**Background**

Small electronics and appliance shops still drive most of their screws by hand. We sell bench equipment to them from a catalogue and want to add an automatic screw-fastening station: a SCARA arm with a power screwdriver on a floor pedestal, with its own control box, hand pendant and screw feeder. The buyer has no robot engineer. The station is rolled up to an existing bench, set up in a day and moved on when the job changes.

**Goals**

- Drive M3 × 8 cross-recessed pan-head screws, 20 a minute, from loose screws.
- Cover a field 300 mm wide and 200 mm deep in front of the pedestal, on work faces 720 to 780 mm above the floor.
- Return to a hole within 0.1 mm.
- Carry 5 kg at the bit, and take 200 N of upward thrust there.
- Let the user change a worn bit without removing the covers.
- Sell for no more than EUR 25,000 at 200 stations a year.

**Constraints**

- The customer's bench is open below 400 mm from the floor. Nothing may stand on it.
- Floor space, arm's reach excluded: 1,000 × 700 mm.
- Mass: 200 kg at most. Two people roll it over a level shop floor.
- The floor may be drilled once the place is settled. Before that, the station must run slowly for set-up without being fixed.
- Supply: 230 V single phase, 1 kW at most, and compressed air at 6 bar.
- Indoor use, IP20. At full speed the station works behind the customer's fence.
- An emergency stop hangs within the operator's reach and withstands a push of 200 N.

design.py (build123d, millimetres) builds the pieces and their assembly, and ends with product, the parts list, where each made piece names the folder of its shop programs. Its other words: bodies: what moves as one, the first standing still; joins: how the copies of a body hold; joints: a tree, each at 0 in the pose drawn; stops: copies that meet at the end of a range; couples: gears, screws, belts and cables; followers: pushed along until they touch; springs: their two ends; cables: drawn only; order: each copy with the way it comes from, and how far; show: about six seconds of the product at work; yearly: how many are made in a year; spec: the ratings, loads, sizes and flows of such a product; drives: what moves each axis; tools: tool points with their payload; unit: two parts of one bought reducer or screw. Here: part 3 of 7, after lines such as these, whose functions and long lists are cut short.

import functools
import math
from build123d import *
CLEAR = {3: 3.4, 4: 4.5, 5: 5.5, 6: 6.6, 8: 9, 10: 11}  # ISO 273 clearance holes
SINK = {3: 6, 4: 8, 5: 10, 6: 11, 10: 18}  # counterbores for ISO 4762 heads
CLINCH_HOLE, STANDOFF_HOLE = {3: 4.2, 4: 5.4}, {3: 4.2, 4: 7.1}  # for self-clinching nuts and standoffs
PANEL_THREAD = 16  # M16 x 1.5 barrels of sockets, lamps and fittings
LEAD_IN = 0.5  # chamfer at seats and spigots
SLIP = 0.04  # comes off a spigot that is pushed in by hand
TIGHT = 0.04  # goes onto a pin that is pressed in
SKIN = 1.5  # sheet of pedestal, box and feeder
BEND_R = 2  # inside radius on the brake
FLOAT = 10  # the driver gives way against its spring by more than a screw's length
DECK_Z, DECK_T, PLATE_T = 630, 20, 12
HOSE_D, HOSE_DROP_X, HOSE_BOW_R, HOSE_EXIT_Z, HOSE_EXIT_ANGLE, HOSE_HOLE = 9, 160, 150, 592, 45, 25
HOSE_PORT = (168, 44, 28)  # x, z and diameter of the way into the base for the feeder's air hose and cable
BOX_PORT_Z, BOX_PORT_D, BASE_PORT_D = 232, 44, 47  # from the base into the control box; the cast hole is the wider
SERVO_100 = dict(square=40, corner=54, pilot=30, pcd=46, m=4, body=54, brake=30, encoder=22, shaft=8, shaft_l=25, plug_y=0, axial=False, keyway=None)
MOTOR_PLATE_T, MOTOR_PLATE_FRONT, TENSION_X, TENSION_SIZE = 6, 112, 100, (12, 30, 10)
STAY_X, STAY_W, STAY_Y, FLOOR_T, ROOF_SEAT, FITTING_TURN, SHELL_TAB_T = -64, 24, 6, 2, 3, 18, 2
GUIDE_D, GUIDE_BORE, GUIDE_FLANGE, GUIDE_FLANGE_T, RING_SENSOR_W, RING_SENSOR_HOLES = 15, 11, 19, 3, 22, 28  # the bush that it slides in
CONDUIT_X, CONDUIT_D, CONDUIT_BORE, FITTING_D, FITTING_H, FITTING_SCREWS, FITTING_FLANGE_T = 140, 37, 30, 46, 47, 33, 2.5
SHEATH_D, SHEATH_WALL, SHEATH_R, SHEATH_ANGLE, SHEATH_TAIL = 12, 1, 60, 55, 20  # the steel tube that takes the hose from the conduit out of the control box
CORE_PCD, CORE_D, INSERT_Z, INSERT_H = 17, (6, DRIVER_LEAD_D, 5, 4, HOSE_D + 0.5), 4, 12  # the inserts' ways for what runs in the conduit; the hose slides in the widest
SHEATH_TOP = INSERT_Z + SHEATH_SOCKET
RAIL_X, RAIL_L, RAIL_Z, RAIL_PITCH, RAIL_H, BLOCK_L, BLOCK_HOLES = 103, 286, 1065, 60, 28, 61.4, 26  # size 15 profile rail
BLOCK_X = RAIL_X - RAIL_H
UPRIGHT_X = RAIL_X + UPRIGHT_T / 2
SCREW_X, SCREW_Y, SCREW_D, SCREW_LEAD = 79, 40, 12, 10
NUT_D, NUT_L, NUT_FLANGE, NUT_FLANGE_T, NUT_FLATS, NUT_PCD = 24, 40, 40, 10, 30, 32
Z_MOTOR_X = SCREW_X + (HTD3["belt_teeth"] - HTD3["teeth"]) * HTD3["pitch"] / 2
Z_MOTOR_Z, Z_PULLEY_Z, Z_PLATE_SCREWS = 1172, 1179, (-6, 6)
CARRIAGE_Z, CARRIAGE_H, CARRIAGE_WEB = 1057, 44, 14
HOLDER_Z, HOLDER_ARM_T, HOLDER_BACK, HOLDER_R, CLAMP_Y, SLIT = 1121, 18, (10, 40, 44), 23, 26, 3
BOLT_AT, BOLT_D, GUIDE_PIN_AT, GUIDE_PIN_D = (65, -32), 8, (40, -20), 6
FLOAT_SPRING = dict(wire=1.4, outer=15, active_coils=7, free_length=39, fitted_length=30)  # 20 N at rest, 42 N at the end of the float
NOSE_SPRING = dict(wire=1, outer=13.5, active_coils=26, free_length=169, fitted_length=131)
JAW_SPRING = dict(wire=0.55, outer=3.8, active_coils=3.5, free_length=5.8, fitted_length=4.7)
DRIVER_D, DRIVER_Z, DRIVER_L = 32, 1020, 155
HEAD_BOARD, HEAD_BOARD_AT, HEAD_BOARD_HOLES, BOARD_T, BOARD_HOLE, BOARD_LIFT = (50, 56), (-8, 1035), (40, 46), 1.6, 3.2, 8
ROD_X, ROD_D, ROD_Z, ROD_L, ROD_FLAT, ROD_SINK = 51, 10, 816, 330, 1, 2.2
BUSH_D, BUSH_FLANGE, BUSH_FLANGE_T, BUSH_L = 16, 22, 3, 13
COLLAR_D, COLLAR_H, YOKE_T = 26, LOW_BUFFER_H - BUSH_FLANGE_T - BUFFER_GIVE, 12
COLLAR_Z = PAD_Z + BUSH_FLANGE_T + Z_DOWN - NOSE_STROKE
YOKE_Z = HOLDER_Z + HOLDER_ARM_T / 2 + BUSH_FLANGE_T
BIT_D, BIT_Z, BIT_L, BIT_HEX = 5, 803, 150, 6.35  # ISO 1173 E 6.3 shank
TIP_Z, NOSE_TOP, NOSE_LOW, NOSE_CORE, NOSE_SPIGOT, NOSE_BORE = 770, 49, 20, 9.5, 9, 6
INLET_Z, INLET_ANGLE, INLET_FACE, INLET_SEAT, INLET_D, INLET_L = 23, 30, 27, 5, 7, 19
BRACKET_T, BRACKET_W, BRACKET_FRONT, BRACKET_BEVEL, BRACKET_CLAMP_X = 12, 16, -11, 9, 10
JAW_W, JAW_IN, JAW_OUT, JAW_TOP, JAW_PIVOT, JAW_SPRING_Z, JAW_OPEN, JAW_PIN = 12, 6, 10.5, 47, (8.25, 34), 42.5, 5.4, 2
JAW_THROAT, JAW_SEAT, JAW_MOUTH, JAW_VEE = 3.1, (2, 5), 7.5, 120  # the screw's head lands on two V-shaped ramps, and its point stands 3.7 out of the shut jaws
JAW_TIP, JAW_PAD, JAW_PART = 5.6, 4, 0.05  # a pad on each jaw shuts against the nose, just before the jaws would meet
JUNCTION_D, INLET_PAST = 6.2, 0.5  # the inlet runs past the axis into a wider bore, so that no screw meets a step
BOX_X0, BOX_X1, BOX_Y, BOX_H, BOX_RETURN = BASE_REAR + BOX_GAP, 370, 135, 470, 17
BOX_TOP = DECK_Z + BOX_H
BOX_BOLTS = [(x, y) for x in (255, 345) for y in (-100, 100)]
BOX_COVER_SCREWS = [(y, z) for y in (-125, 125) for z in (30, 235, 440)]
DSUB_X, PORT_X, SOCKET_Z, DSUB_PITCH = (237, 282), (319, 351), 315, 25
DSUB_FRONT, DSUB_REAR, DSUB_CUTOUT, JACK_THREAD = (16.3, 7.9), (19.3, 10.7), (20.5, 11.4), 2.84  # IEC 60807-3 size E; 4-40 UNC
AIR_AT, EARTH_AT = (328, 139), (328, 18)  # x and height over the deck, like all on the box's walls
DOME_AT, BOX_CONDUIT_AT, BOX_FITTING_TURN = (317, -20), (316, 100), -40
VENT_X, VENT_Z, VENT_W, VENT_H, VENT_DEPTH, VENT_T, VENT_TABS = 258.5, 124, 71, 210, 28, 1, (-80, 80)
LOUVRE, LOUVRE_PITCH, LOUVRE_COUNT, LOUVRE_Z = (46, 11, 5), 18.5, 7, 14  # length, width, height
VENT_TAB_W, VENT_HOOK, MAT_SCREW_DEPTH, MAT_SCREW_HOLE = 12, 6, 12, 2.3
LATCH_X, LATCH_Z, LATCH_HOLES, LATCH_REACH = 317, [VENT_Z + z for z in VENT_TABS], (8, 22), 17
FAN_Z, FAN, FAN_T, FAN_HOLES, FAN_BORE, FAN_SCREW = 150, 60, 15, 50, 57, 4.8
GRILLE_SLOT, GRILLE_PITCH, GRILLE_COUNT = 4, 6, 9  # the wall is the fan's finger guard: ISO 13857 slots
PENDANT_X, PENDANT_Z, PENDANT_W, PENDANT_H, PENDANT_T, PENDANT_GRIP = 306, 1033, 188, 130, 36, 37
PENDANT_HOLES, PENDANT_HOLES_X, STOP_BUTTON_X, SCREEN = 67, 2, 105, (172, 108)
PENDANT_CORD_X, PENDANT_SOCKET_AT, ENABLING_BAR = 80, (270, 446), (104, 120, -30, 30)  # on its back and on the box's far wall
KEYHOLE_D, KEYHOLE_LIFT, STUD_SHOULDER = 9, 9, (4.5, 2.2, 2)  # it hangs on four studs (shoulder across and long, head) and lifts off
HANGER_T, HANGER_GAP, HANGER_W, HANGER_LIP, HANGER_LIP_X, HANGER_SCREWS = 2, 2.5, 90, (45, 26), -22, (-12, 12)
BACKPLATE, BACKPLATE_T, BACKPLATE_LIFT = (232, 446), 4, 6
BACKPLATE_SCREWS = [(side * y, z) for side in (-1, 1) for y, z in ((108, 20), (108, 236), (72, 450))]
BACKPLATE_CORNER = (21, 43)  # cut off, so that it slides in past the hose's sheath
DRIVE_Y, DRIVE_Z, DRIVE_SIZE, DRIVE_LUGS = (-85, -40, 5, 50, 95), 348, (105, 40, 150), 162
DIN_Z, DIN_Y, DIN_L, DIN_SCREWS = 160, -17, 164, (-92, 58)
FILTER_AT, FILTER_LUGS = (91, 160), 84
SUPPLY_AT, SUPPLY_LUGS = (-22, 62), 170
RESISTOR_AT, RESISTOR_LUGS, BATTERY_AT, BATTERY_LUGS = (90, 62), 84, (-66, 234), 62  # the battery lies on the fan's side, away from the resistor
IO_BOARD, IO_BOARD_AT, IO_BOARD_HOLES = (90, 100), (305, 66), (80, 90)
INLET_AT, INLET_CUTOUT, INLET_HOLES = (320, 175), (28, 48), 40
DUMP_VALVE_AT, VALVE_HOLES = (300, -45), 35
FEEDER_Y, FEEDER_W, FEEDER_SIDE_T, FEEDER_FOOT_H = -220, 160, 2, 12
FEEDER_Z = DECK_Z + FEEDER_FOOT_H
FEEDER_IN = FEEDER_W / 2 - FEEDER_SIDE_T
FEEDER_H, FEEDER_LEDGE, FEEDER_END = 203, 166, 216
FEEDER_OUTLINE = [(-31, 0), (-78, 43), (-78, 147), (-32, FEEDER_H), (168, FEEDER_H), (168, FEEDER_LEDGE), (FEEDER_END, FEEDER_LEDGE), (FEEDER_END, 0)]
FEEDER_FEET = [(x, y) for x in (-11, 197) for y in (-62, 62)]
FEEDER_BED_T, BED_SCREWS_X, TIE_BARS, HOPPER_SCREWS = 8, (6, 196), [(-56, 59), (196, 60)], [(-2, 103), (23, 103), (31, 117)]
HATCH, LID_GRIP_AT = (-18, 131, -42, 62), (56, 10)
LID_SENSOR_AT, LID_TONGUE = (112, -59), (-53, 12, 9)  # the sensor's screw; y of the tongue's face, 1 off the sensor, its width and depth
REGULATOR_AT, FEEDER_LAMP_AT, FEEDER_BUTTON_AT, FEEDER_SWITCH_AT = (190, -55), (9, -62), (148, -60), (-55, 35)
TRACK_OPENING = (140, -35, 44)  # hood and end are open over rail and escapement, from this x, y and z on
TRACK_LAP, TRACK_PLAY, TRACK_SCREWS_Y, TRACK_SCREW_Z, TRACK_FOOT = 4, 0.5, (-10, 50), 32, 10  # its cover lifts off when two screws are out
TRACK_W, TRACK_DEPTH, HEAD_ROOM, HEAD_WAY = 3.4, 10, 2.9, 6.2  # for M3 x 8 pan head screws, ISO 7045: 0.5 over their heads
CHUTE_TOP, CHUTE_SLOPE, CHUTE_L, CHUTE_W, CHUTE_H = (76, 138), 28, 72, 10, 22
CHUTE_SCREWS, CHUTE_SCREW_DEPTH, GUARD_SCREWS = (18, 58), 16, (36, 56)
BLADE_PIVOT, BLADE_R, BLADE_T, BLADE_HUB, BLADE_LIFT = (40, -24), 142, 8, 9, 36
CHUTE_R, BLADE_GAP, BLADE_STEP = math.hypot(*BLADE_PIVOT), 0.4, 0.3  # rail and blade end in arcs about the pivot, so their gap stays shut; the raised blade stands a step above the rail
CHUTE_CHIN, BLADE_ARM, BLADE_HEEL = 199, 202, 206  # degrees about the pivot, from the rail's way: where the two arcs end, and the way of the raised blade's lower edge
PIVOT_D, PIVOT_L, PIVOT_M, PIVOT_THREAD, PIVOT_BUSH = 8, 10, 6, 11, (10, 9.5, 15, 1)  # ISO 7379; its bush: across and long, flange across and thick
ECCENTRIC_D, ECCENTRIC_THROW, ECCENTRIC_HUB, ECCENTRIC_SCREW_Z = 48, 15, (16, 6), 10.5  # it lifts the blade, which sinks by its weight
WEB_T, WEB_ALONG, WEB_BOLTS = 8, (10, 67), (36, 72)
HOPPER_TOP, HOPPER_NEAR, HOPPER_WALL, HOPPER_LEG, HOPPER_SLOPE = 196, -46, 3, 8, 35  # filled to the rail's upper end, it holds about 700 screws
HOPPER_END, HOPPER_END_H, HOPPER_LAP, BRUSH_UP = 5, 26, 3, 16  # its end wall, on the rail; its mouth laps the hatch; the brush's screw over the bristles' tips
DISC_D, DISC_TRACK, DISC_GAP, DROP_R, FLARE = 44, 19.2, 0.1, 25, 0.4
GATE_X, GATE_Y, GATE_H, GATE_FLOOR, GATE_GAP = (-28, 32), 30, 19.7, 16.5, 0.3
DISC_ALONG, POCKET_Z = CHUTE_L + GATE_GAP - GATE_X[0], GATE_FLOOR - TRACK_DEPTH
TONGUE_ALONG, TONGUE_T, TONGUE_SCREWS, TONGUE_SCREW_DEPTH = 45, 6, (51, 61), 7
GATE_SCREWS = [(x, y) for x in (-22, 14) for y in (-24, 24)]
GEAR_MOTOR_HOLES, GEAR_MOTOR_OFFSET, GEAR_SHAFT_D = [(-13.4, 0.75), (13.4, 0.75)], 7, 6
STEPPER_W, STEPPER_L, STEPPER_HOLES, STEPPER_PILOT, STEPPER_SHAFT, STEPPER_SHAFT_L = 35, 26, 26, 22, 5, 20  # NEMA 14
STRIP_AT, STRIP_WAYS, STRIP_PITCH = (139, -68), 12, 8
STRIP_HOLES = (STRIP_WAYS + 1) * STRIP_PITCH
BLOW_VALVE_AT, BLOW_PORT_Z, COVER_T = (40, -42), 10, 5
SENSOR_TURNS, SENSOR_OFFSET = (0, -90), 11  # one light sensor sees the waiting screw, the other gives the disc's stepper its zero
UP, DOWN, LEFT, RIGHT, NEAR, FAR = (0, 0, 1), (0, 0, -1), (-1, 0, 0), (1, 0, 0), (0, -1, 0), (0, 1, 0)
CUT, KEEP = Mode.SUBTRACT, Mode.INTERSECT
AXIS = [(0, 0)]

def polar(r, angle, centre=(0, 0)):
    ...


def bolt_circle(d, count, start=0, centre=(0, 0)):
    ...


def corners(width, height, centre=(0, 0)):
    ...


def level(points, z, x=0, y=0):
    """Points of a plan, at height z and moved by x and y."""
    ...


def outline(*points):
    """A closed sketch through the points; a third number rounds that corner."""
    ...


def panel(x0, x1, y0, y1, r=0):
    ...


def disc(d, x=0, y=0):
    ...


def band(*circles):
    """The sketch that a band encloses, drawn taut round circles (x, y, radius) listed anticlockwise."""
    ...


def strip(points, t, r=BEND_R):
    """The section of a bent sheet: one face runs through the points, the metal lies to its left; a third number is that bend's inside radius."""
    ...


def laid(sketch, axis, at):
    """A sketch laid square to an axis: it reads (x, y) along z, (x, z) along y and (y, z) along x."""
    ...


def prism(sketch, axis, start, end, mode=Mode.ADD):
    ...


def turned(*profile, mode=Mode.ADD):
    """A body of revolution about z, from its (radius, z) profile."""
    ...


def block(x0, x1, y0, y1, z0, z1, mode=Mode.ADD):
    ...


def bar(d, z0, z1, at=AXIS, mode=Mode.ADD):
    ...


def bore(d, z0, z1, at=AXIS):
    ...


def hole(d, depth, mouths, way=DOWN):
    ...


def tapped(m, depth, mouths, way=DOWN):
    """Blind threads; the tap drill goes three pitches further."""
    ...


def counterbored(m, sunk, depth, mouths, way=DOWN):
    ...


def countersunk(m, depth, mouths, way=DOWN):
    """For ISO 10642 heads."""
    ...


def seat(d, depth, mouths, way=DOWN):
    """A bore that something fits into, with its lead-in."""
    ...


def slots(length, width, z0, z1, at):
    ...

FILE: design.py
def make_slide_motor_plate():
    """Origin on the motor's axis; slotted to tension the belt."""
    half = SERVO_100["square"] / 2
    with BuildPart() as plate:
        prism(panel(RAIL_X + 0.5 - Z_MOTOR_X, half + 1, -half, half, 3), "z", 0, MOTOR_PLATE_T)
        seat(SERVO_100["pilot"], MOTOR_PLATE_T, level(AXIS, 0), UP)
        bore(4, 0, MOTOR_PLATE_T, bolt_circle(SERVO_100["pcd"], 4, 45))
        slots(CLEAR[4] + 4, CLEAR[4], 0, MOTOR_PLATE_T, [(UPRIGHT_X - Z_MOTOR_X, y) for y in Z_PLATE_SCREWS])
    return plate.part


NUT_SCREWS = bolt_circle(NUT_PCD, 4, 45, (SCREW_X, SCREW_Y))


def make_carriage():
    """Joins the ball nut to the lower block."""
    web, h, lug = BLOCK_X - CARRIAGE_WEB, CARRIAGE_H / 2, SCREW_Y - 17.5
    with BuildPart() as carriage:
        prism(outline((web - 4, BOLT_AT[1] - 9, 4), (BLOCK_X, BOLT_AT[1] - 9, 2), (BLOCK_X, lug, 5.2), (RAIL_X - 3, lug, 4), (RAIL_X - 3, SCREW_Y + 17, 4), (web - 2, SCREW_Y + 17, 4),
                      (web, lug), (web, -lug)), "z", -h, h)
        seat(NUT_D, CARRIAGE_H, [(SCREW_X, SCREW_Y, h)])
        tapped(4, 9, level(NUT_SCREWS, h))
        tapped(6, 12, level([BOLT_AT], h))
        counterbored(4, 4.5, CARRIAGE_WEB, [(web, y, z) for y, z in corners(BLOCK_HOLES, BLOCK_HOLES)], RIGHT)
    return carriage.part


def holder_plan():
    r, y = HOLDER_R, HOLDER_BACK[1] / 2
    return outline((-r, -r, r - 1), (24, -r, 10), (34, BOLT_AT[1] + 2, 10), (BOLT_AT[0] - 8, BOLT_AT[1] - 9, 10), (BLOCK_X, BOLT_AT[1] - 9, 5), (BLOCK_X, y), (r, y, 8),
                   (12, CLAMP_Y + 7, 2), (-12, CLAMP_Y + 7, 2), (-r, 12, 15))


def make_driver_holder():
    """Clamps the screwdriver and guides the nose's rod, on the upper block."""
    (back_t, back_w, back_h), h, r = HOLDER_BACK, HOLDER_ARM_T / 2, HOLDER_R
    with BuildPart() as holder:
        prism(holder_plan(), "z", -h, h)
        block(BLOCK_X - back_t, BLOCK_X, -back_w / 2, back_w / 2, -back_h / 2, back_h / 2)
        seat(DRIVER_D, HOLDER_ARM_T, level(AXIS, h))
        block(-SLIT / 2, SLIT / 2, 0, CLAMP_Y + 10, -h, h, CUT)
        seat(BUSH_D, HOLDER_ARM_T, [(ROD_X, 0, h)])
        bore(GUIDE_PIN_D + 0.05, -h, h, [GUIDE_PIN_AT])
        bore(BOLT_D + 0.5, -h, h, [BOLT_AT])
        hole(CLEAR[4], back_t, [(BLOCK_X, y, z) for y, z in corners(BLOCK_HOLES, BLOCK_HOLES)], LEFT)
        hole(SINK[5], 15, [(-r, CLAMP_Y, 0)], RIGHT)
        hole(CLEAR[5], r, [(-r, CLAMP_Y, 0)], RIGHT)
        hole(5, r, [(0, CLAMP_Y, 0)], RIGHT)
    return holder.part

BOLT_Z, BOLT_COLLAR = CARRIAGE_Z + CARRIAGE_H / 2, HOLDER_Z - HOLDER_ARM_T / 2 - CARRIAGE_Z - CARRIAGE_H / 2
BOLT_THREAD = (BOLT_COLLAR + 40, BOLT_COLLAR + 58)


def make_guide_bolt():
    """Stands on the carriage; the holder rests on its collar."""
    r, (start, end) = BOLT_D / 2, BOLT_THREAD
    with BuildPart() as bolt:
        turned((0, -10), (2.3, -10), (3, -9.3), (3, -2), (2.3, -2), (2.3, 0), (6, 0), (6, BOLT_COLLAR), (r, BOLT_COLLAR), (r, start - 2.5), (r - 0.9, start - 2.5), (r - 0.9, start), (r, start),
               (r, end - 0.9), (r - 0.9, end), (0, end))
        hole(4, 12, [(-6, 0, BOLT_COLLAR / 2)], RIGHT)  # for a tommy bar
    return bolt.part


def make_spring_nut():
    """Sets the driver's end load; its sleeve ends the float. Origin in the face that bears on the spring."""
    sleeve = FLOAT_SPRING["fitted_length"] - FLOAT
    with BuildPart() as nut:
        turned((4.25, -sleeve), (5.2, -sleeve), (5.5, 0.3 - sleeve), (5.5, 0), (9, 0), (9, 3.5), (8.5, 4), (BOLT_D / 2, 4), (BOLT_D / 2, -6), (4.25, -6))
        hole(2.5, 3, [(-9, 0, 1.8)], RIGHT)  # for a tommy bar
    return nut.part


def coil(size):
    with BuildPart() as spring:
        bar(size["outer"], 0, size["fitted_length"])
        bore(size["outer"] - 2 * size["wire"], 0, size["fitted_length"])
    return spring.part


def make_float_spring():
    return coil(FLOAT_SPRING)


def make_nose_spring():
    return coil(NOSE_SPRING)


def make_jaw_spring():
    return coil(JAW_SPRING)


BRACKET_Z = TIP_Z + NOSE_TOP
ROD_SHOULDER = BRACKET_Z + BRACKET_T - ROD_Z
ROD_HOLE_Z = ROD_SHOULDER - BRACKET_T / 2
ROD_FLATS = [(ROD_SHOULDER / 2, ROD_SHOULDER), (COLLAR_Z - ROD_Z + COLLAR_H / 2, 7), (YOKE_Z - ROD_Z + YOKE_T / 2, 7)]  # middle and length


def make_guide_rod():
    """Its lowest flat runs out at the end: for a change of bit, bracket and nose slide off after one screw, and go back against the flat and its shoulder."""
    with BuildPart() as rod:
        bar(ROD_D, 0, ROD_L)
        for z, length in ROD_FLATS:
            block(-ROD_D, ROD_FLAT - ROD_D / 2, -ROD_D, ROD_D, z - length / 2, z + length / 2, CUT)
        hole(CLEAR[4], ROD_D, [(ROD_D / 2, 0, ROD_HOLE_Z)], LEFT)
        hole(SINK[4], ROD_SINK, [(ROD_D / 2, 0, ROD_HOLE_Z)], LEFT)
    return rod.part


def make_rod_collar():
    """Carries the nose's spring, and lands on the link's bush."""
    r, inner, c = COLLAR_D / 2, (ROD_D + SLIP) / 2, LEAD_IN
    with BuildPart() as collar:
        turned((inner + c, 0), (r - c, 0), (r, c), (r, COLLAR_H - c), (r - c, COLLAR_H), (inner, COLLAR_H), (inner, c))
        hole(4, r, [(-r, 0, COLLAR_H / 2)], RIGHT)
    return collar.part


def make_rod_yoke():
    """Hangs the rod on the holder; its pin keeps the rod from turning."""
    x, y = GUIDE_PIN_AT[0] - ROD_X, GUIDE_PIN_AT[1]
    with BuildPart() as yoke:
        prism(band((-2, 0, 10.5), (x, y, 7)), "z", 0, YOKE_T)
        seat(ROD_D, YOKE_T, level(AXIS, 0), UP)
        bore(GUIDE_PIN_D, 0, YOKE_T, [(x, y)])
        hole(5, 16, [(-16, 0, YOKE_T / 2)], RIGHT)
        hole(4, 8, [(x, y - 8, YOKE_T / 2)], FAR)
    return yoke.part


def make_nose_bracket():
    end, y = ROD_X - ROD_D / 2 + ROD_FLAT, BRACKET_W / 2
    with BuildPart() as bracket:
        prism(outline((BRACKET_FRONT, -y), (26, -y), (32, 3 - y, 8), (end, 3 - y), (end, y - 3), (32, y - 3, 8), (26, y), (BRACKET_FRONT, y)), "z", 0, BRACKET_T)
        prism(outline((BRACKET_FRONT, 0), (BRACKET_FRONT + BRACKET_BEVEL * math.tan(math.radians(INLET_ANGLE)), 0), (BRACKET_FRONT, BRACKET_BEVEL)), "y", -y, y, CUT)
        seat(NOSE_SPIGOT, BRACKET_T, level(AXIS, 0), UP)
        slots(22, SLIT, 0, BRACKET_T, [(11, 0)])
        counterbored(3, 1.5, y, [(BRACKET_CLAMP_X, -y, BRACKET_T / 2)], FAR)
        hole(3, y, [(BRACKET_CLAMP_X, 0, BRACKET_T / 2)], FAR)
        tapped(4, 8, [(end, 0, BRACKET_T / 2)], LEFT)
    return bracket.part


INLET_WAY = (-math.sin(math.radians(INLET_ANGLE)), 0, math.cos(math.radians(INLET_ANGLE)))


def on_inlet(along, across=0):
    """A point of the nose, from where the inlet meets the bit's axis."""
    return along * INLET_WAY[0] + across * INLET_WAY[2], 0, INLET_Z + along * INLET_WAY[2] - across * INLET_WAY[0]


@functools.cache
def nose_casting():
    """Origin on the bit's axis at the jaws' tips."""
    lug = [on_inlet(along, across)[::2] for along, across in ((5, -5.2), (INLET_FACE, -5.2), (INLET_FACE, 5.2))]
    with BuildPart() as nose:
        prism(outline((lug[0][0], NOSE_LOW), (7, NOSE_LOW), (10, 27), (10, NOSE_TOP), (lug[2][0], NOSE_TOP), lug[1], lug[0]), "y", -NOSE_CORE / 2, NOSE_CORE / 2)
        for side in (-1, 1):  # the cheeks that carry the jaws' pins
            block(side * (JAW_W / 2 + 0.3), side * 9.5, -JAW_OUT - 1, JAW_OUT + 1, 30, JAW_TOP)
        turned((0, NOSE_TOP), (NOSE_SPIGOT / 2, NOSE_TOP), (NOSE_SPIGOT / 2, NOSE_TOP + BRACKET_T - LEAD_IN), (NOSE_SPIGOT / 2 - LEAD_IN, NOSE_TOP + BRACKET_T), (0, NOSE_TOP + BRACKET_T))
    return nose.part


def make_nose():
    back = tuple(-v for v in INLET_WAY)
    with BuildPart() as nose:
        add(nose_casting())
        bore(BIT_D + 0.2, NOSE_LOW, NOSE_TOP + BRACKET_T)
        bore(JUNCTION_D, NOSE_LOW, BIT_Z - TIP_Z)
        hole(NOSE_BORE, INLET_FACE + INLET_PAST, [on_inlet(INLET_FACE)], back)
        hole(INLET_D, INLET_SEAT, [on_inlet(INLET_FACE)], back)
        hole(JAW_PIN, 20, [(10, side * JAW_PIVOT[0], JAW_PIVOT[1]) for side in (-1, 1)], LEFT)
    return nose.part


def jaw_vee(d):
    """The section of a V groove that takes half of a round of that diameter."""
    half = math.radians(JAW_VEE / 2)
    apex = d / 2 / math.sin(half)
    return outline((0, apex), (-(apex + 1) * math.tan(half), -1), ((apex + 1) * math.tan(half), -1))


@functools.cache
def jaw_pocket():
    """The screw's way through the shut jaws: a funnel, the ramps under its head, and the throat that centres its shank."""
    step, (low, high), r = NOSE_LOW - 0.5, JAW_SEAT, JUNCTION_D / 2
    with BuildPart() as pocket:
        loft([laid(jaw_vee(d), "z", z) for d, z in ((JAW_THROAT, 0), (JAW_THROAT, low), (JUNCTION_D + 0.1, high), (2 * JAW_MOUTH, step))], ruled=True)
        turned((0, 0), (r, 0), (r, step - 2.5), (JAW_MOUTH / 2, step), (0, step), mode=KEEP)
    return pocket.part


@functools.cache
def jaw_casting():
    """The jaw on the +y side, with the nose's origin."""
    step = NOSE_LOW - 0.5
    with BuildPart() as jaw:
        turned((0, 0), (JAW_TIP / 2, 0), (6, 9), (13, 30), (13, JAW_TOP), (0, JAW_TOP))
        prism(outline((JAW_PART, 0), (JAW_OUT, 0), (JAW_OUT, JAW_TOP, 1.5), (JAW_IN, JAW_TOP), (JAW_IN, step + JAW_PAD + 2), (NOSE_CORE / 2, step + JAW_PAD), (NOSE_CORE / 2, step), (JAW_PART, step)),
              "x", -JAW_W / 2, JAW_W / 2, KEEP)
        add(jaw_pocket(), mode=CUT)
        hole(4, NOSE_CORE / 2 + JAW_SPRING["fitted_length"] - JAW_IN, [(0, JAW_IN, JAW_SPRING_Z)], FAR)
    return jaw.part


def make_jaw():
    with BuildPart() as jaw:
        add(jaw_casting())
        hole(JAW_PIN + 0.1, JAW_W, [(JAW_W / 2, *JAW_PIVOT)], LEFT)
    return jaw.part


def make_hose_stub():
    """The screw hose is pushed over its barb, at the nose and under the feeder's disc; its mouth opens to the hose's bore, so that no screw meets a step."""
    r, barb = (INLET_D - SLIP) / 2, INLET_L - 6
    with BuildPart() as stub:
        turned((NOSE_BORE / 2, 0), (r - 0.2, 0), (r, 0.5), (r, barb), (4.1, barb), (3.75, INLET_L), (INLET_D / 2, INLET_L), (NOSE_BORE / 2, barb))
    return stub.part


def make_hose_guide():
    """Lines the head's floor and the ring sensor; the hose slides through its flared mouths. Origin under the floor."""
    r, inner, top = (GUIDE_D + 2 * TIGHT) / 2, GUIDE_BORE / 2, FLOOR_T + 2 * SENSOR_H
    with BuildPart() as guide:
        turned((inner + 2, -GUIDE_FLANGE_T), (GUIDE_FLANGE / 2, -GUIDE_FLANGE_T), (GUIDE_FLANGE / 2, 0), (r, 0), (r, top - LEAD_IN), (r - LEAD_IN, top), (inner + 0.8, top), (inner, top - 4), (inner, 6))
    return guide.part


def bare_board(size, holes):
    with BuildPart() as board:
        prism(panel(-size[0] / 2, size[0] / 2, -size[1] / 2, size[1] / 2), "z", 0, BOARD_T)
        bore(BOARD_HOLE, 0, BOARD_T, corners(*holes))
    return board.part


def make_head_board():
    return bare_board(HEAD_BOARD, HEAD_BOARD_HOLES)


def make_io_board():
    return bare_board(IO_BOARD, IO_BOARD_HOLES)


# ================================================================ Control box: x and y as the station's, z from the deck
def dsub_outline(width, height):
    """A D with sides at 10 degrees and corners of radius 2.5."""
    x, y, lean = width / 2 + 0.4, height / 2, height * math.tan(math.radians(10))
    return outline((lean - x, -y, 2.5), (x - lean, -y, 2.5), (x, y, 2.5), (-x, y, 2.5))


LATCH_SCREWS = [(LATCH_X + dx, z) for z in LATCH_Z for dx in LATCH_HOLES]
DSUB_SCREWS = [(x + side * DSUB_PITCH / 2, SOCKET_Z) for x in DSUB_X for side in (-1, 1)]
INLET_SCREWS = [(INLET_AT[0] + side * INLET_HOLES / 2, INLET_AT[1]) for side in (-1, 1)]
BOX_FITTING_SCREWS = bolt_circle(2 * FITTING_SCREWS, 2, BOX_FITTING_TURN, BOX_CONDUIT_AT)
HANGER_TOP_SCREWS = [(PENDANT_X + HANGER_LIP_X + dx, 16 - BOX_Y) for dx in HANGER_SCREWS]
PENDANT_AT = (PENDANT_X + PENDANT_HOLES_X, PENDANT_Z - DECK_Z)
PENDANT_STUDS, HANGER_WALL_SCREWS = corners(PENDANT_HOLES, PENDANT_HOLES, PENDANT_AT), bolt_circle(PENDANT_HOLES, 2, 0, PENDANT_AT)
DUMP_VALVE_SCREWS = [(DUMP_VALVE_AT[0] + side * VALVE_HOLES / 2, DUMP_VALVE_AT[1]) for side in (-1, 1)]
SHEATH_Y = BOX_CONDUIT_AT[1] + CORE_PCD / 2
SHEATH_BEND = polar(SHEATH_R, 180 + SHEATH_ANGLE, (SHEATH_R, 0))  # y and z of its bend's end, from its start in the roof
SHEATH_END = polar(SHEATH_TAIL, SHEATH_ANGLE - 90, SHEATH_BEND)
SHEATH_WAY = (0, *polar(1, SHEATH_ANGLE - 90))
SHEATH_SLOT_Z = BOX_H + SHEATH_BEND[1] - (BOX_Y - SKIN / 2 - SHEATH_Y - SHEATH_BEND[0]) / math.tan(math.radians(SHEATH_ANGLE))


def fan_grille():
    """Slots across the fan's bore."""
    with BuildSketch() as grille:
        for k in range(GRILLE_COUNT):
            z = GRILLE_PITCH * (k - (GRILLE_COUNT - 1) / 2)
            with Locations((VENT_X, FAN_Z + z)):
                SlotOverall(round(math.sqrt(FAN_BORE**2 - 4 * z**2)), GRILLE_SLOT)
    return grille.sketch


def make_hose_sheath():
    """Welded into the far wall, with its upper end in the conduit's insert: the screw hose is never in the control gear's room, and is renewed with the box shut. Origin in the roof's top."""
    with BuildPart() as sheath:
        with BuildLine(Plane.YZ) as path:
            Line((0, SHEATH_TOP), (0, 0))
            TangentArc((0, 0), SHEATH_BEND, tangent=(0, -1))
            Line(SHEATH_BEND, SHEATH_END)
        with BuildSketch(Plane.XY.offset(SHEATH_TOP)):
            Circle(SHEATH_D / 2)
            Circle(SHEATH_D / 2 - SHEATH_WALL, mode=CUT)
        sweep(path=path.wire())
    return sheath.part


def make_box_shell():
    rear = BOX_X1 - SKIN
    near = lambda points: [(x, -BOX_Y, z) for x, z in points]
    far = lambda points: [(x, BOX_Y, z) for x, z in points]
    with BuildPart() as shell:
        prism(strip([(rear, BOX_Y - BOX_RETURN), (rear, BOX_Y), (BOX_X0, BOX_Y), (BOX_X0, -BOX_Y), (rear, -BOX_Y), (rear, BOX_RETURN - BOX_Y)], SKIN), "z", 0, BOX_H)
        for x in DSUB_X:
            prism(Pos(x, SOCKET_Z) * dsub_outline(*DSUB_CUTOUT), "y", -BOX_Y, SKIN - BOX_Y, CUT)
        hole(CLEAR[3], SKIN, near(DSUB_SCREWS + LATCH_SCREWS), FAR)
        hole(PANEL_THREAD + 0.3, SKIN, near([(x, SOCKET_Z) for x in PORT_X] + [AIR_AT]), FAR)
        hole(CLEAR[6], SKIN, near([EARTH_AT]), FAR)
        prism(fan_grille(), "y", -BOX_Y, SKIN - BOX_Y, CUT)
        hole(FAN_SCREW + 0.4, SKIN, near(corners(FAN_HOLES, FAN_HOLES, (VENT_X, FAN_Z))), FAR)
        for z in LATCH_Z:
            edge, half = VENT_X - VENT_W / 2 + VENT_T, VENT_TAB_W / 2 + 0.2
            block(edge - VENT_HOOK - 1, edge, -BOX_Y, SKIN - BOX_Y, z - half, z + half, CUT)
        hole(STANDOFF_HOLE[3], SKIN, near(HANGER_WALL_SCREWS), FAR)
        hole(STANDOFF_HOLE[3], SKIN, far(corners(*IO_BOARD_HOLES, IO_BOARD_AT)), NEAR)
        hole(CLINCH_HOLE[3], SKIN, far(INLET_SCREWS), NEAR)
        hole(PANEL_THREAD + 0.3, SKIN, far([PENDANT_SOCKET_AT]), NEAR)
        (x, z), (w, h) = INLET_AT, INLET_CUTOUT
        prism(panel(x - w / 2, x + w / 2, z - h / 2, z + h / 2, 2), "y", BOX_Y - SKIN, BOX_Y, CUT)
        prism(band(*[(BOX_CONDUIT_AT[0], SHEATH_SLOT_Z + dz, SHEATH_D / 2 + 0.1) for dz in (-2, 2)]), "y", BOX_Y - SKIN, BOX_Y, CUT)
        hole(BOX_PORT_D, SKIN, [(BOX_X0, 0, BOX_PORT_Z)], RIGHT)
        hole(STANDOFF_HOLE[4], SKIN, [(BOX_X0, y, z) for y, z in BACKPLATE_SCREWS], RIGHT)
        hole(CLINCH_HOLE[4], SKIN, [(rear, y, z) for y, z in BOX_COVER_SCREWS], LEFT)
    return shell.part


def box_end():
    with BuildPart() as end:
        prism(panel(BOX_X0 + SKIN, BOX_X1 - 2 * SKIN, SKIN - BOX_Y, BOX_Y - SKIN, BEND_R), "z", 0, SKIN)
    return end.part


def make_box_floor():
    with BuildPart() as floor:
        add(box_end())
        bore(CLEAR[6], 0, SKIN, BOX_BOLTS)
        bore(STANDOFF_HOLE[3], 0, SKIN, DUMP_VALVE_SCREWS)
    return floor.part


def make_box_roof():
    with BuildPart() as roof:
        add(box_end())
        bore(CONDUIT_BORE, 0, SKIN, [BOX_CONDUIT_AT])
        bore(PANEL_THREAD + 0.3, 0, SKIN, [DOME_AT])
        bore(CLINCH_HOLE[4], 0, SKIN, BOX_FITTING_SCREWS + HANGER_TOP_SCREWS)
    return roof.part


def make_box_cover():
    """The rear cover, with the slots that let the fan's air out."""
    with BuildPart() as cover:
        prism(panel(2 - BOX_Y, BOX_Y - 2, 1, BOX_H, 2), "x", 0, SKIN)
        hole(CLEAR[4], SKIN, [(0, y, z) for y, z in BOX_COVER_SCREWS], RIGHT)
        with BuildSketch(Plane.YZ):
            with Locations((0, BOX_H - 55)):
                with GridLocations(12, 1, 15, 1):
                    SlotOverall(50, 4, rotation=90)
        extrude(amount=SKIN, mode=CUT)
    return cover.part


def lugs(centre, apart, turn=90):
    return bolt_circle(apart, 2, turn, centre)


GEAR_SCREWS = [*[p for y in DRIVE_Y for p in lugs((y, DRIVE_Z), DRIVE_LUGS)], *lugs(FILTER_AT, FILTER_LUGS), *lugs(RESISTOR_AT, RESISTOR_LUGS), *lugs(BATTERY_AT, BATTERY_LUGS, 0),
               *lugs(SUPPLY_AT, SUPPLY_LUGS, 0), *[(y, DIN_Z) for y in DIN_SCREWS]]


def make_backplate():
    (w, h), (dy, dz), t = BACKPLATE, BACKPLATE_CORNER, BACKPLATE_T
    low, top = (BOX_H - h) / 2, (BOX_H + h) / 2
    with BuildPart() as plate:
        prism(outline((-w / 2, low, 4), (w / 2, low, 4), (w / 2, top - dz, 4), (w / 2 - dy, top, 4), (-w / 2, top, 4)), "x", -t, 0)
        hole(BOX_PORT_D, t, [(0, 0, BOX_PORT_Z)], LEFT)
        hole(CLEAR[4], t, [(0, y, z) for y, z in BACKPLATE_SCREWS], LEFT)
        hole(4, t, [(0, y, z) for y, z in GEAR_SCREWS], LEFT)
    return plate.part


LOUVRES = [LOUVRE_Z + LOUVRE_PITCH * (k - (LOUVRE_COUNT - 1) / 2) for k in range(LOUVRE_COUNT)]


def louvre_hood(y, z):
    length, width, height = LOUVRE
    with BuildPart() as hood:
        loft([laid(panel(-length / 2, length / 2, y - width / 2, y + width / 2), "z", z), laid(panel(height - length / 2, length / 2 - height, y - width / 2, y - width / 2 + 0.01), "z", z + height)], ruled=True)
    return hood.part


@functools.cache
def vent_cover_blank():
    """The louvred cover before its louvres, with open corners; two hooks on its -x edge go into slots in the box. Its face lies on z = 0."""
    x, y, t, deep = VENT_W / 2, VENT_H / 2, VENT_T, VENT_DEPTH + SKIN + 2 * VENT_T
    with BuildPart() as cover:
        prism(strip([(x, -VENT_DEPTH), (x, 0), (-x, 0), (-x, -VENT_DEPTH)], t, t), "y", 2 * t - y, y - 2 * t)
        prism(strip([(y, -VENT_DEPTH), (y, 0), (-y, 0), (-y, -VENT_DEPTH)], t, t), "x", 2 * t - x, x - 2 * t)
        for tab in VENT_TABS:
            prism(strip([(-x, -VENT_DEPTH), (-x, -deep), (VENT_HOOK - x, -deep)], t, t), "y", tab - VENT_TAB_W / 2, tab + VENT_TAB_W / 2)
    return cover.part


def make_vent_cover():
    length, width, _ = LOUVRE
    with BuildPart() as cover:
        add(vent_cover_blank())
        for y in LOUVRES:
            add(louvre_hood(y, 0))
            block(-length / 2, length / 2, y - width / 2, y + width / 2, -VENT_T, 0)
            add(louvre_hood(y, -VENT_T), mode=CUT)
        hole(MAT_SCREW_HOLE, VENT_T, [(0, -VENT_H / 2, -MAT_SCREW_DEPTH)], FAR)  # for the screw that keeps the mat in
    return cover.part


def make_pendant_hanger():
    """Screwed to the box's roof and wall; the pendant's studs hang in its keyholes. x from the pendant's middle, y from the box's wall, z from its roof."""
    x, (lip_w, lip_l), middle, face = PENDANT_HOLES_X, HANGER_LIP, PENDANT_Z - BOX_TOP, -HANGER_GAP - HANGER_T
    with BuildPart() as hanger:
        prism(panel(x - HANGER_W / 2 - 4, x + HANGER_W / 2, middle - HANGER_W / 2, -8, 3), "y", face, -HANGER_GAP)
        prism(strip([(lip_l, HANGER_T), (face, HANGER_T), (face, -10)], HANGER_T), "x", HANGER_LIP_X - lip_w / 2, HANGER_LIP_X + lip_w / 2)
        for px, pz in corners(PENDANT_HOLES, PENDANT_HOLES, (x, middle)):
            r = STUD_SHOULDER[0] / 2 + 0.15
            prism(band((px, pz + 0.15, r), (px, pz + KEYHOLE_LIFT, r)), "y", face, -HANGER_GAP, CUT)
            hole(KEYHOLE_D, HANGER_T, [(px, face, pz + KEYHOLE_LIFT)], FAR)
        countersunk(3, HANGER_T, [(px, face, pz) for px, pz in bolt_circle(PENDANT_HOLES, 2, 0, (x, middle))], FAR)
        bore(CLEAR[4], 0, HANGER_T, [(px - PENDANT_X, py + BOX_Y) for px, py in HANGER_TOP_SCREWS])
    return hanger.part


# ================================================================ Feeder
FEEDER_SIDE_SCREWS = [(x, FEEDER_BED_T / 2) for x in BED_SCREWS_X] + TIE_BARS
FEEDER_PORT = (HOSE_PORT[0], DECK_Z + HOSE_PORT[1] - FEEDER_Z)


def make_feeder_near_side():
    with BuildPart() as side:
        prism(outline(FEEDER_OUTLINE[0], *[(x, z, BEND_R + SKIN * (k != 4)) for k, (x, z) in enumerate(FEEDER_OUTLINE[1:-1])], FEEDER_OUTLINE[-1]), "y", 0, FEEDER_SIDE_T)
        hole(CLEAR[3], FEEDER_SIDE_T, [(x, 0, z) for x, z in FEEDER_SIDE_SCREWS + HOPPER_SCREWS], FAR)
    return side.part


def make_feeder_far_side():
    x, z = FEEDER_PORT
    with BuildPart() as side:
        add(make_feeder_near_side())
        prism(band((x - 6, z, HOSE_PORT[2] / 2), (x + 6, z, HOSE_PORT[2] / 2)), "y", 0, FEEDER_SIDE_T, CUT)  # air and cable
    return side.part


def feeder_skin(points):
    with BuildPart() as skin:
        prism(strip(points[::-1], SKIN), "y", -FEEDER_IN, FEEDER_IN)
    return skin.part


FEEDER_SEAM = (FEEDER_OUTLINE[4][0], FEEDER_H - 14)  # the two skins meet in the step's riser
TRACK_SCREWS = [(y, TRACK_SCREW_Z) for y in TRACK_SCREWS_Y]


def make_feeder_hood():
    with BuildPart() as hood:
        add(feeder_skin(FEEDER_OUTLINE[:5] + [FEEDER_SEAM]))
        prism(panel(*HATCH, 3), "z", FEEDER_H - SKIN, FEEDER_H, CUT)
        prism(panel(TRACK_OPENING[0], FEEDER_END, TRACK_OPENING[1], FEEDER_W, 3), "z", FEEDER_LEDGE, FEEDER_H, CUT)
        bore(PANEL_THREAD + 0.3, FEEDER_H - SKIN, FEEDER_H, [FEEDER_LAMP_AT, FEEDER_BUTTON_AT])
        x, (y, width, _) = LID_SENSOR_AT[0], LID_TONGUE
        prism(panel(x - width / 2 - 1, x + width / 2 + 1, y - 0.7, y + 4, 1), "z", FEEDER_H - SKIN, FEEDER_H, CUT)  # for the lid's tongue
        bore(CLEAR[3], FEEDER_H - SKIN, FEEDER_H, [LID_SENSOR_AT])
    return hood.part


def make_feeder_end():
    with BuildPart() as end:
        add(feeder_skin([FEEDER_SEAM] + FEEDER_OUTLINE[5:]))
        bore(PANEL_THREAD + 0.3, FEEDER_LEDGE - SKIN, FEEDER_LEDGE, [REGULATOR_AT])
        hole(PANEL_THREAD + 0.3, SKIN, [(FEEDER_END, *FEEDER_SWITCH_AT)], LEFT)
        prism(panel(TRACK_OPENING[1], FEEDER_W, TRACK_OPENING[2], FEEDER_H, 3), "x", TRACK_OPENING[0], FEEDER_END, CUT)
        hole(CLINCH_HOLE[4], SKIN, [(FEEDER_END, y, z) for y, z in TRACK_SCREWS], LEFT)
    return end.part


def make_track_cover():
    """Lies on hood and far side, held by two screws. With it off, a straight key reaches the screws of retaining plate and escapement cover, and the hopper stays full."""
    (x, y, _), riser, ledge, foot = TRACK_OPENING, FEEDER_SEAM[0] + TRACK_PLAY, FEEDER_LEDGE + TRACK_PLAY, TRACK_SCREW_Z - TRACK_FOOT
    with BuildPart() as cover:
        prism(strip([(x - TRACK_LAP, FEEDER_H), (riser, FEEDER_H), (riser, ledge), (FEEDER_END, ledge), (FEEDER_END, foot)], SKIN), "y", y - TRACK_LAP, FEEDER_W / 2)
        hole(CLEAR[5], SKIN, [(FEEDER_END + SKIN, py, pz) for py, pz in TRACK_SCREWS], LEFT)
    return cover.part


def make_tie_bar():
    """Holds the two sides apart."""
    with BuildPart() as tie:
        bar(8, -FEEDER_IN, FEEDER_IN)
        for side in (-1, 1):
            tapped(3, 8, [(0, 0, side * FEEDER_IN)], (0, 0, -side))
    return tie.part


def make_feeder_lid():
    """Lies on the hatch; two folded lips drop into it, and a tongue drops through the hood in front of the lid's sensor."""
    x, (y, width, depth) = LID_SENSOR_AT[0], LID_TONGUE
    x0, x1, y0, y1 = HATCH
    with BuildPart() as lid:
        prism(panel(x0 + 4, x1 - 4, y0 - 5, y1 + 5, 2), "z", 0, SKIN)
        prism(strip([(x1 - 0.3, -9), (x1 - 0.3, SKIN), (x0 + 0.3, SKIN), (x0 + 0.3, -9)], SKIN), "y", y0 + 3, y1 - 3)
        prism(strip([(y0, SKIN), (y, SKIN), (y, -depth)], SKIN), "x", x - width / 2, x + width / 2)
        bore(CLEAR[4], 0, SKIN, [LID_GRIP_AT])
    return lid.part


BLOW_VALVE_SCREWS = [(BLOW_VALVE_AT[0] + side * VALVE_HOLES / 2, BLOW_VALVE_AT[1]) for side in (-1, 1)]
STRIP_SCREWS = [(STRIP_AT[0] + side * STRIP_HOLES / 2, STRIP_AT[1]) for side in (-1, 1)]
WEB_Y = CHUTE_W / 2 + WEB_T / 2


def make_feeder_bed():
    with BuildPart() as bed:
        prism(panel(FEEDER_OUTLINE[0][0] + 3, FEEDER_END - SKIN - 0.5, -FEEDER_IN, FEEDER_IN, 1), "z", 0, FEEDER_BED_T)
        bore(5, 0, FEEDER_BED_T, FEEDER_FEET)
        bore(HOSE_HOLE, 0, FEEDER_BED_T, [(HOSE_DROP_X, 0)])
        bore(3, 0, FEEDER_BED_T, BLOW_VALVE_SCREWS + STRIP_SCREWS)
        bore(CLEAR[4], 0, FEEDER_BED_T, [(x, WEB_Y) for x in WEB_BOLTS])
        for side in (-1, 1):
            tapped(3, 7, [(x, side * FEEDER_IN, FEEDER_BED_T / 2) for x in BED_SCREWS_X], (0, -side, 0))
    return bed.part


CHUTE_WAY = (math.cos(math.radians(CHUTE_SLOPE)), 0, -math.sin(math.radians(CHUTE_SLOPE)))
CHUTE_UP = (-CHUTE_WAY[2], 0, CHUTE_WAY[0])


def on_chute(along, above=0):
    """x and z of a place on the rail."""
    return polar(above, 90 - CHUTE_SLOPE, polar(along, -CHUTE_SLOPE, CHUTE_TOP))


def tangent(point, r, centre):
    """Where a line from the point touches the upper side of a circle that lies to its right."""
    return polar(r, math.degrees(math.atan2(point[1] - centre[1], point[0] - centre[0]) - math.acos(r / math.dist(point, centre))), centre)


PIVOT_AT, BLADE_TOP = on_chute(*BLADE_PIVOT), BLADE_STEP - BLADE_PIVOT[1]
# The eccentric's shaft lies its radius less its throw from the lowered blade's edge, and its radius and throw from the raised one's.
ECCENTRIC_TURN = BLADE_HEEL + BLADE_LIFT - CHUTE_SLOPE - 180
ECCENTRIC_LOW, ECCENTRIC_HIGH = (BLADE_HUB + ECCENTRIC_D / 2 + side * ECCENTRIC_THROW for side in (-1, 1))
ECCENTRIC_OUT = (ECCENTRIC_HIGH - ECCENTRIC_LOW * math.cos(math.radians(BLADE_LIFT))) / math.sin(math.radians(BLADE_LIFT))
ECCENTRIC_AT = polar(ECCENTRIC_LOW, ECCENTRIC_TURN - 90, polar(ECCENTRIC_OUT, ECCENTRIC_TURN + 180, PIVOT_AT))

def make_feeder_web():
    """Stands on the bed and carries the blade's pivot and motor, the feed rail, the retaining plate and the escapement."""
    (x, z), through = ECCENTRIC_AT, lambda places: [(px, 0, pz) for px, pz in places]
    tops = [on_chute(along, HEAD_ROOM) for along in WEB_ALONG]
    feet = [(px - (pz - FEEDER_BED_T) * math.tan(math.radians(CHUTE_SLOPE)), FEEDER_BED_T) for px, pz in tops]
    with BuildPart() as web:
        prism(outline(*feet, *tops[::-1]), "y", 0, WEB_T)
        hole(12.3, WEB_T, [(x, 0, z)], FAR)
        countersunk(3, WEB_T, [(x + dx, 0, z + dz) for dx, dz in GEAR_MOTOR_HOLES], FAR)
        hole(PIVOT_M, WEB_T, through([PIVOT_AT]), FAR)
        hole(3, WEB_T, through(on_chute(u, -CHUTE_SCREW_DEPTH) for u in CHUTE_SCREWS), FAR)
        hole(4, WEB_T, through(on_chute(u, -TONGUE_SCREW_DEPTH) for u in TONGUE_SCREWS), FAR)
        tapped(3, 6, [(px, WEB_T / 2, pz) for px, pz in (on_chute(u, HEAD_ROOM) for u in GUARD_SCREWS)], tuple(-v for v in CHUTE_UP))
        tapped(4, 10, [(px, WEB_T / 2, FEEDER_BED_T) for px in WEB_BOLTS], UP)
    return web.part


def make_feed_rail():
    """The screws hang by their heads in its slot; its upper end is an arc about the blade's pivot. x down the slope, z = 0 in its top."""
    around = lambda angle: polar(CHUTE_R, angle, BLADE_PIVOT)
    brow, room = around(180 - math.degrees(math.asin((-LEAD_IN - BLADE_PIVOT[1]) / CHUTE_R))), BLADE_HUB + 1
    with BuildSketch() as shape:
        with BuildLine():
            Polyline(around(CHUTE_CHIN), tangent(around(CHUTE_CHIN), room, BLADE_PIVOT), (BLADE_PIVOT[0], -CHUTE_H), (CHUTE_L, -CHUTE_H), (CHUTE_L, 0), (2, 0), brow)
            ThreePointArc(brow, around(180), around(CHUTE_CHIN))
        make_face()
        add(disc(2 * room, *BLADE_PIVOT), mode=CUT)
    with BuildPart() as rail:
        prism(shape.sketch, "y", -CHUTE_W / 2, CHUTE_W / 2)
        block(-CHUTE_R, CHUTE_L, -TRACK_W / 2, TRACK_W / 2, -TRACK_DEPTH, 0, CUT)
        hole(CLEAR[3], CHUTE_W, [(u, -CHUTE_W / 2, -CHUTE_SCREW_DEPTH) for u in CHUTE_SCREWS], FAR)
    return rail.part


def make_retaining_plate():
    """Keeps the screws in the feed rail, from the brush to the escapement's cover; with the rail's x and y, z = 0 in its underside."""
    side, far = CHUTE_W / 2, CHUTE_W / 2 + WEB_T - 0.5
    with BuildPart() as plate:
        prism(outline((HOPPER_END, -side, 1), (CHUTE_L, -side, 1), (CHUTE_L, side, 1), (WEB_ALONG[1], side, 1), (WEB_ALONG[1], far, 2), (WEB_ALONG[0], far, 2), (WEB_ALONG[0], side, 1),
                      (HOPPER_END, side, 1)), "z", 0, SKIN)
        bore(CLEAR[3], 0, SKIN, [(u, WEB_Y) for u in GUARD_SCREWS])
    return plate.part


def make_lifting_blade():
    """Swings up through the heap and tips the screws in its slot into the rail; its arm passes under the rail. Origin on its pivot, x along its slot."""
    inner = CHUTE_R + BLADE_GAP
    beak, tip = [(-math.sqrt(r**2 - BLADE_TOP**2), BLADE_TOP) for r in (inner, BLADE_R)]
    elbow, wrist = polar(inner, BLADE_ARM), polar(BLADE_HUB, BLADE_HEEL + 90)
    heel, neck = polar(math.sqrt(BLADE_R**2 - BLADE_HUB**2), BLADE_HEEL, wrist), tangent(elbow, BLADE_HUB, (0, 0))
    with BuildSketch() as shape:
        with BuildLine():
            Line(heel, wrist)
            ThreePointArc(wrist, (BLADE_HUB, 0), neck)
            Line(neck, elbow)
            ThreePointArc(elbow, (-inner, 0), beak)
            Line(beak, tip)
            ThreePointArc(tip, (-BLADE_R, 0), heel)
        make_face()
        fillet(shape.vertices().sort_by_distance((*elbow, 0))[0], 2.2)
    with BuildPart() as blade:
        prism(shape.sketch, "y", -BLADE_T / 2, BLADE_T / 2)
        block(-BLADE_R, -2 * BLADE_HUB, -TRACK_W / 2, TRACK_W / 2, BLADE_TOP - TRACK_DEPTH, BLADE_TOP, CUT)
        hole(PIVOT_BUSH[0], BLADE_T, [(0, -BLADE_T / 2, 0)], FAR)
    return blade.part


def make_eccentric():
    """Origin on the gear motor's shaft, whose flat looks toward +y."""
    d, length = ECCENTRIC_HUB
    with BuildPart() as cam:
        bar(ECCENTRIC_D, 0, BLADE_T, [(0, -ECCENTRIC_THROW)])
        bar(d, BLADE_T, BLADE_T + length)
        bore(GEAR_SHAFT_D, 0, BLADE_T + length)
        hole(4, d / 2, [(0, d / 2, ECCENTRIC_SCREW_Z)], NEAR)
    return cam.part


KEEL_SLOPE = BLADE_LIFT - CHUTE_SLOPE
KEEL_AT, KEEL_WAY = polar(BLADE_TOP + 0.5, 90 + KEEL_SLOPE, PIVOT_AT), polar(1, KEEL_SLOPE)  # it lies along the lowered blade, just above it
KEEL = Plane((KEEL_AT[0], 0, KEEL_AT[1]), x_dir=FAR, z_dir=(KEEL_WAY[0], 0, KEEL_WAY[1]))


def hopper_form(wall):
    """The hopper's room, or with its wall its outside: the back follows the blade's rim, and the mouth flares under the whole hatch."""
    rim = lambda angle: polar(BLADE_R + 0.5, angle, PIVOT_AT)
    brow = 180 - CHUTE_SLOPE - math.degrees(math.asin((BLADE_TOP + 1) / BLADE_R))
    sill = polar(CHUTE_R - 1, 180 + KEEL_SLOPE - math.degrees(math.asin(BLADE_TOP / CHUTE_R)), PIVOT_AT)
    x0, x1, gap, slope = HATCH[0] - HOPPER_LAP, HATCH[1] + HOPPER_LAP, BLADE_T / 2 + BLADE_GAP + wall, math.tan(math.radians(HOPPER_SLOPE))
    with BuildSketch() as side:
        with BuildLine():
            Polyline(rim(190), (sill[0], rim(190)[1]), sill, on_chute(HOPPER_END, -HOPPER_END), on_chute(HOPPER_END, HOPPER_END_H), (x1, HOPPER_TOP - 4), (x1, HOPPER_TOP),
                     (x0, HOPPER_TOP), (x0, HOPPER_TOP - 4), rim(brow))
            ThreePointArc(rim(brow), rim(180), rim(190))
        make_face()
        if wall:
            offset(amount=wall, kind=Kind.INTERSECTION)
    half = [(gap, -8 if wall else -10), (gap, -2 * wall / 3), (gap + FEEDER_IN, FEEDER_IN * slope - 2 * wall / 3), (gap + FEEDER_IN, FEEDER_H)]
    with BuildPart() as form:
        prism(side.sketch, "y", HOPPER_NEAR - wall, FEEDER_IN - HOPPER_WALL + wall)
        extrude(KEEL * outline(*half, *[(-y, h) for y, h in half[::-1]]), 2 * BLADE_R, both=True, mode=KEEP)
    return form.part


def make_hopper():
    """A trough with the blade's slot in its keel; the rail comes in through a notch in its end wall, which carries the brush."""
    notch = HEAD_ROOM + SKIN + GATE_GAP
    x, z = on_chute(HOPPER_END, HEAD_ROOM + BRUSH_UP)
    with BuildPart() as hopper:
        add(hopper_form(HOPPER_WALL))
        for side, top in ((-1, 142), (1, 165)):  # legs for the screws through the case
            prism(outline((-12, 95, 4), (30, 95, 4), (41, 115, 4), (41, top), (-12, top)), "y", side * (FEEDER_IN - HOPPER_LEG), side * FEEDER_IN)
            hole(2.3, HOPPER_LEG, [(px, side * FEEDER_IN, pz) for px, pz in HOPPER_SCREWS], (0, -side, 0))
        prism(outline((-FEEDER_IN, 142), (HOPPER_LEG - FEEDER_IN, 138), (HOPPER_NEAR, 164), (HOPPER_NEAR, 176)), "x", -12, 41)  # the near leg's strut leaves the lamp outside
        add(hopper_form(0), mode=CUT)
        block(-BLADE_R, FEEDER_END, -FEEDER_IN, FEEDER_IN, HOPPER_TOP, FEEDER_H, CUT)
        with BuildSketch(Plane.XZ):
            add(disc(2 * (CHUTE_R + BLADE_GAP), *PIVOT_AT))
            add(outline(*[on_chute(u, above) for u, above in ((-CHUTE_R, notch), (-CHUTE_R, -BLADE_R), (CHUTE_L, -BLADE_R), (CHUTE_L, notch))]), mode=KEEP)
        extrude(amount=CHUTE_W / 2 + GATE_GAP, both=True, mode=CUT)
        hole(CLEAR[3], HOPPER_WALL, [(x, 0, z)], CHUTE_WAY)
    return hopper.part


DROP_AT = (DROP_R, 0)
SENSOR_WINDOWS = [polar(DISC_TRACK, 180 + turn) for turn in SENSOR_TURNS]
LIGHT_SENSOR_SCREWS = [polar(SENSOR_OFFSET, turn - 90, window) for turn, window in zip(SENSOR_TURNS, SENSOR_WINDOWS)]


def gate_outlet():
    """On the disc's low side a screw slides out of its slot, into the drop hole."""
    mouth, throat = HEAD_WAY / 2 + FLARE, NOSE_BORE / 2 - 0.05
    return outline((DISC_TRACK, -mouth), (DROP_R, -throat), (DROP_R, throat), (DISC_TRACK, mouth))


def make_escapement():
    """Lies in line with the rail, and is screwed to the web by its tongue. Origin on the disc's axis, in its underside."""
    (x0, x1), tip, y0 = GATE_X, TONGUE_ALONG - DISC_ALONG, CHUTE_W / 2 + WEB_T
    y1 = y0 + TONGUE_T
    with BuildPart() as gate:
        prism(outline((x0, -GATE_Y, 3), (x1, -GATE_Y, 3), (x1, GATE_Y, 3), (x0, GATE_Y, 3), (x0, y1, 5), (tip, y1, 2), (tip, y0), (x0, y0, 5)), "z", 0, GATE_H)
        countersunk(4, TONGUE_T, [(u - DISC_ALONG, y1, GATE_FLOOR + DISC_GAP - TONGUE_SCREW_DEPTH) for u in TONGUE_SCREWS], NEAR)
        bore(DISC_D + 2 * DISC_GAP, POCKET_Z, GATE_H)
        block(x0, 0, -HEAD_WAY / 2, HEAD_WAY / 2, GATE_FLOOR, GATE_H, CUT)
        block(x0, 0, -TRACK_W / 2, TRACK_W / 2, POCKET_Z, GATE_FLOOR, CUT)
        hole(INLET_D, INLET_SEAT, level([DROP_AT], 0), UP)
        bore(NOSE_BORE, 0, GATE_H, [DROP_AT])
        prism(gate_outlet(), "z", POCKET_Z, GATE_H, CUT)
        bore(STEPPER_PILOT + 0.05, 0, POCKET_Z)
        counterbored(3, 2, POCKET_Z, level(corners(STEPPER_HOLES, STEPPER_HOLES), POCKET_Z))
        tapped(4, 9, level(GATE_SCREWS, GATE_H))
        hole(5, 5, [(DROP_R, GATE_Y, BLOW_PORT_Z)], NEAR)  # the blow air's port
        hole(4.2, GATE_Y, [(DROP_R, GATE_Y, BLOW_PORT_Z)], NEAR)
    return gate.part


def disc_slots(width):
    """Four, with flared mouths."""
    with BuildSketch() as sketch:
        with PolarLocations(0, 4, 45):
            add(band((DISC_TRACK, 0, width / 2), (DISC_D / 2 + 1, 0, width / 2 + FLARE)))
    return sketch.sketch
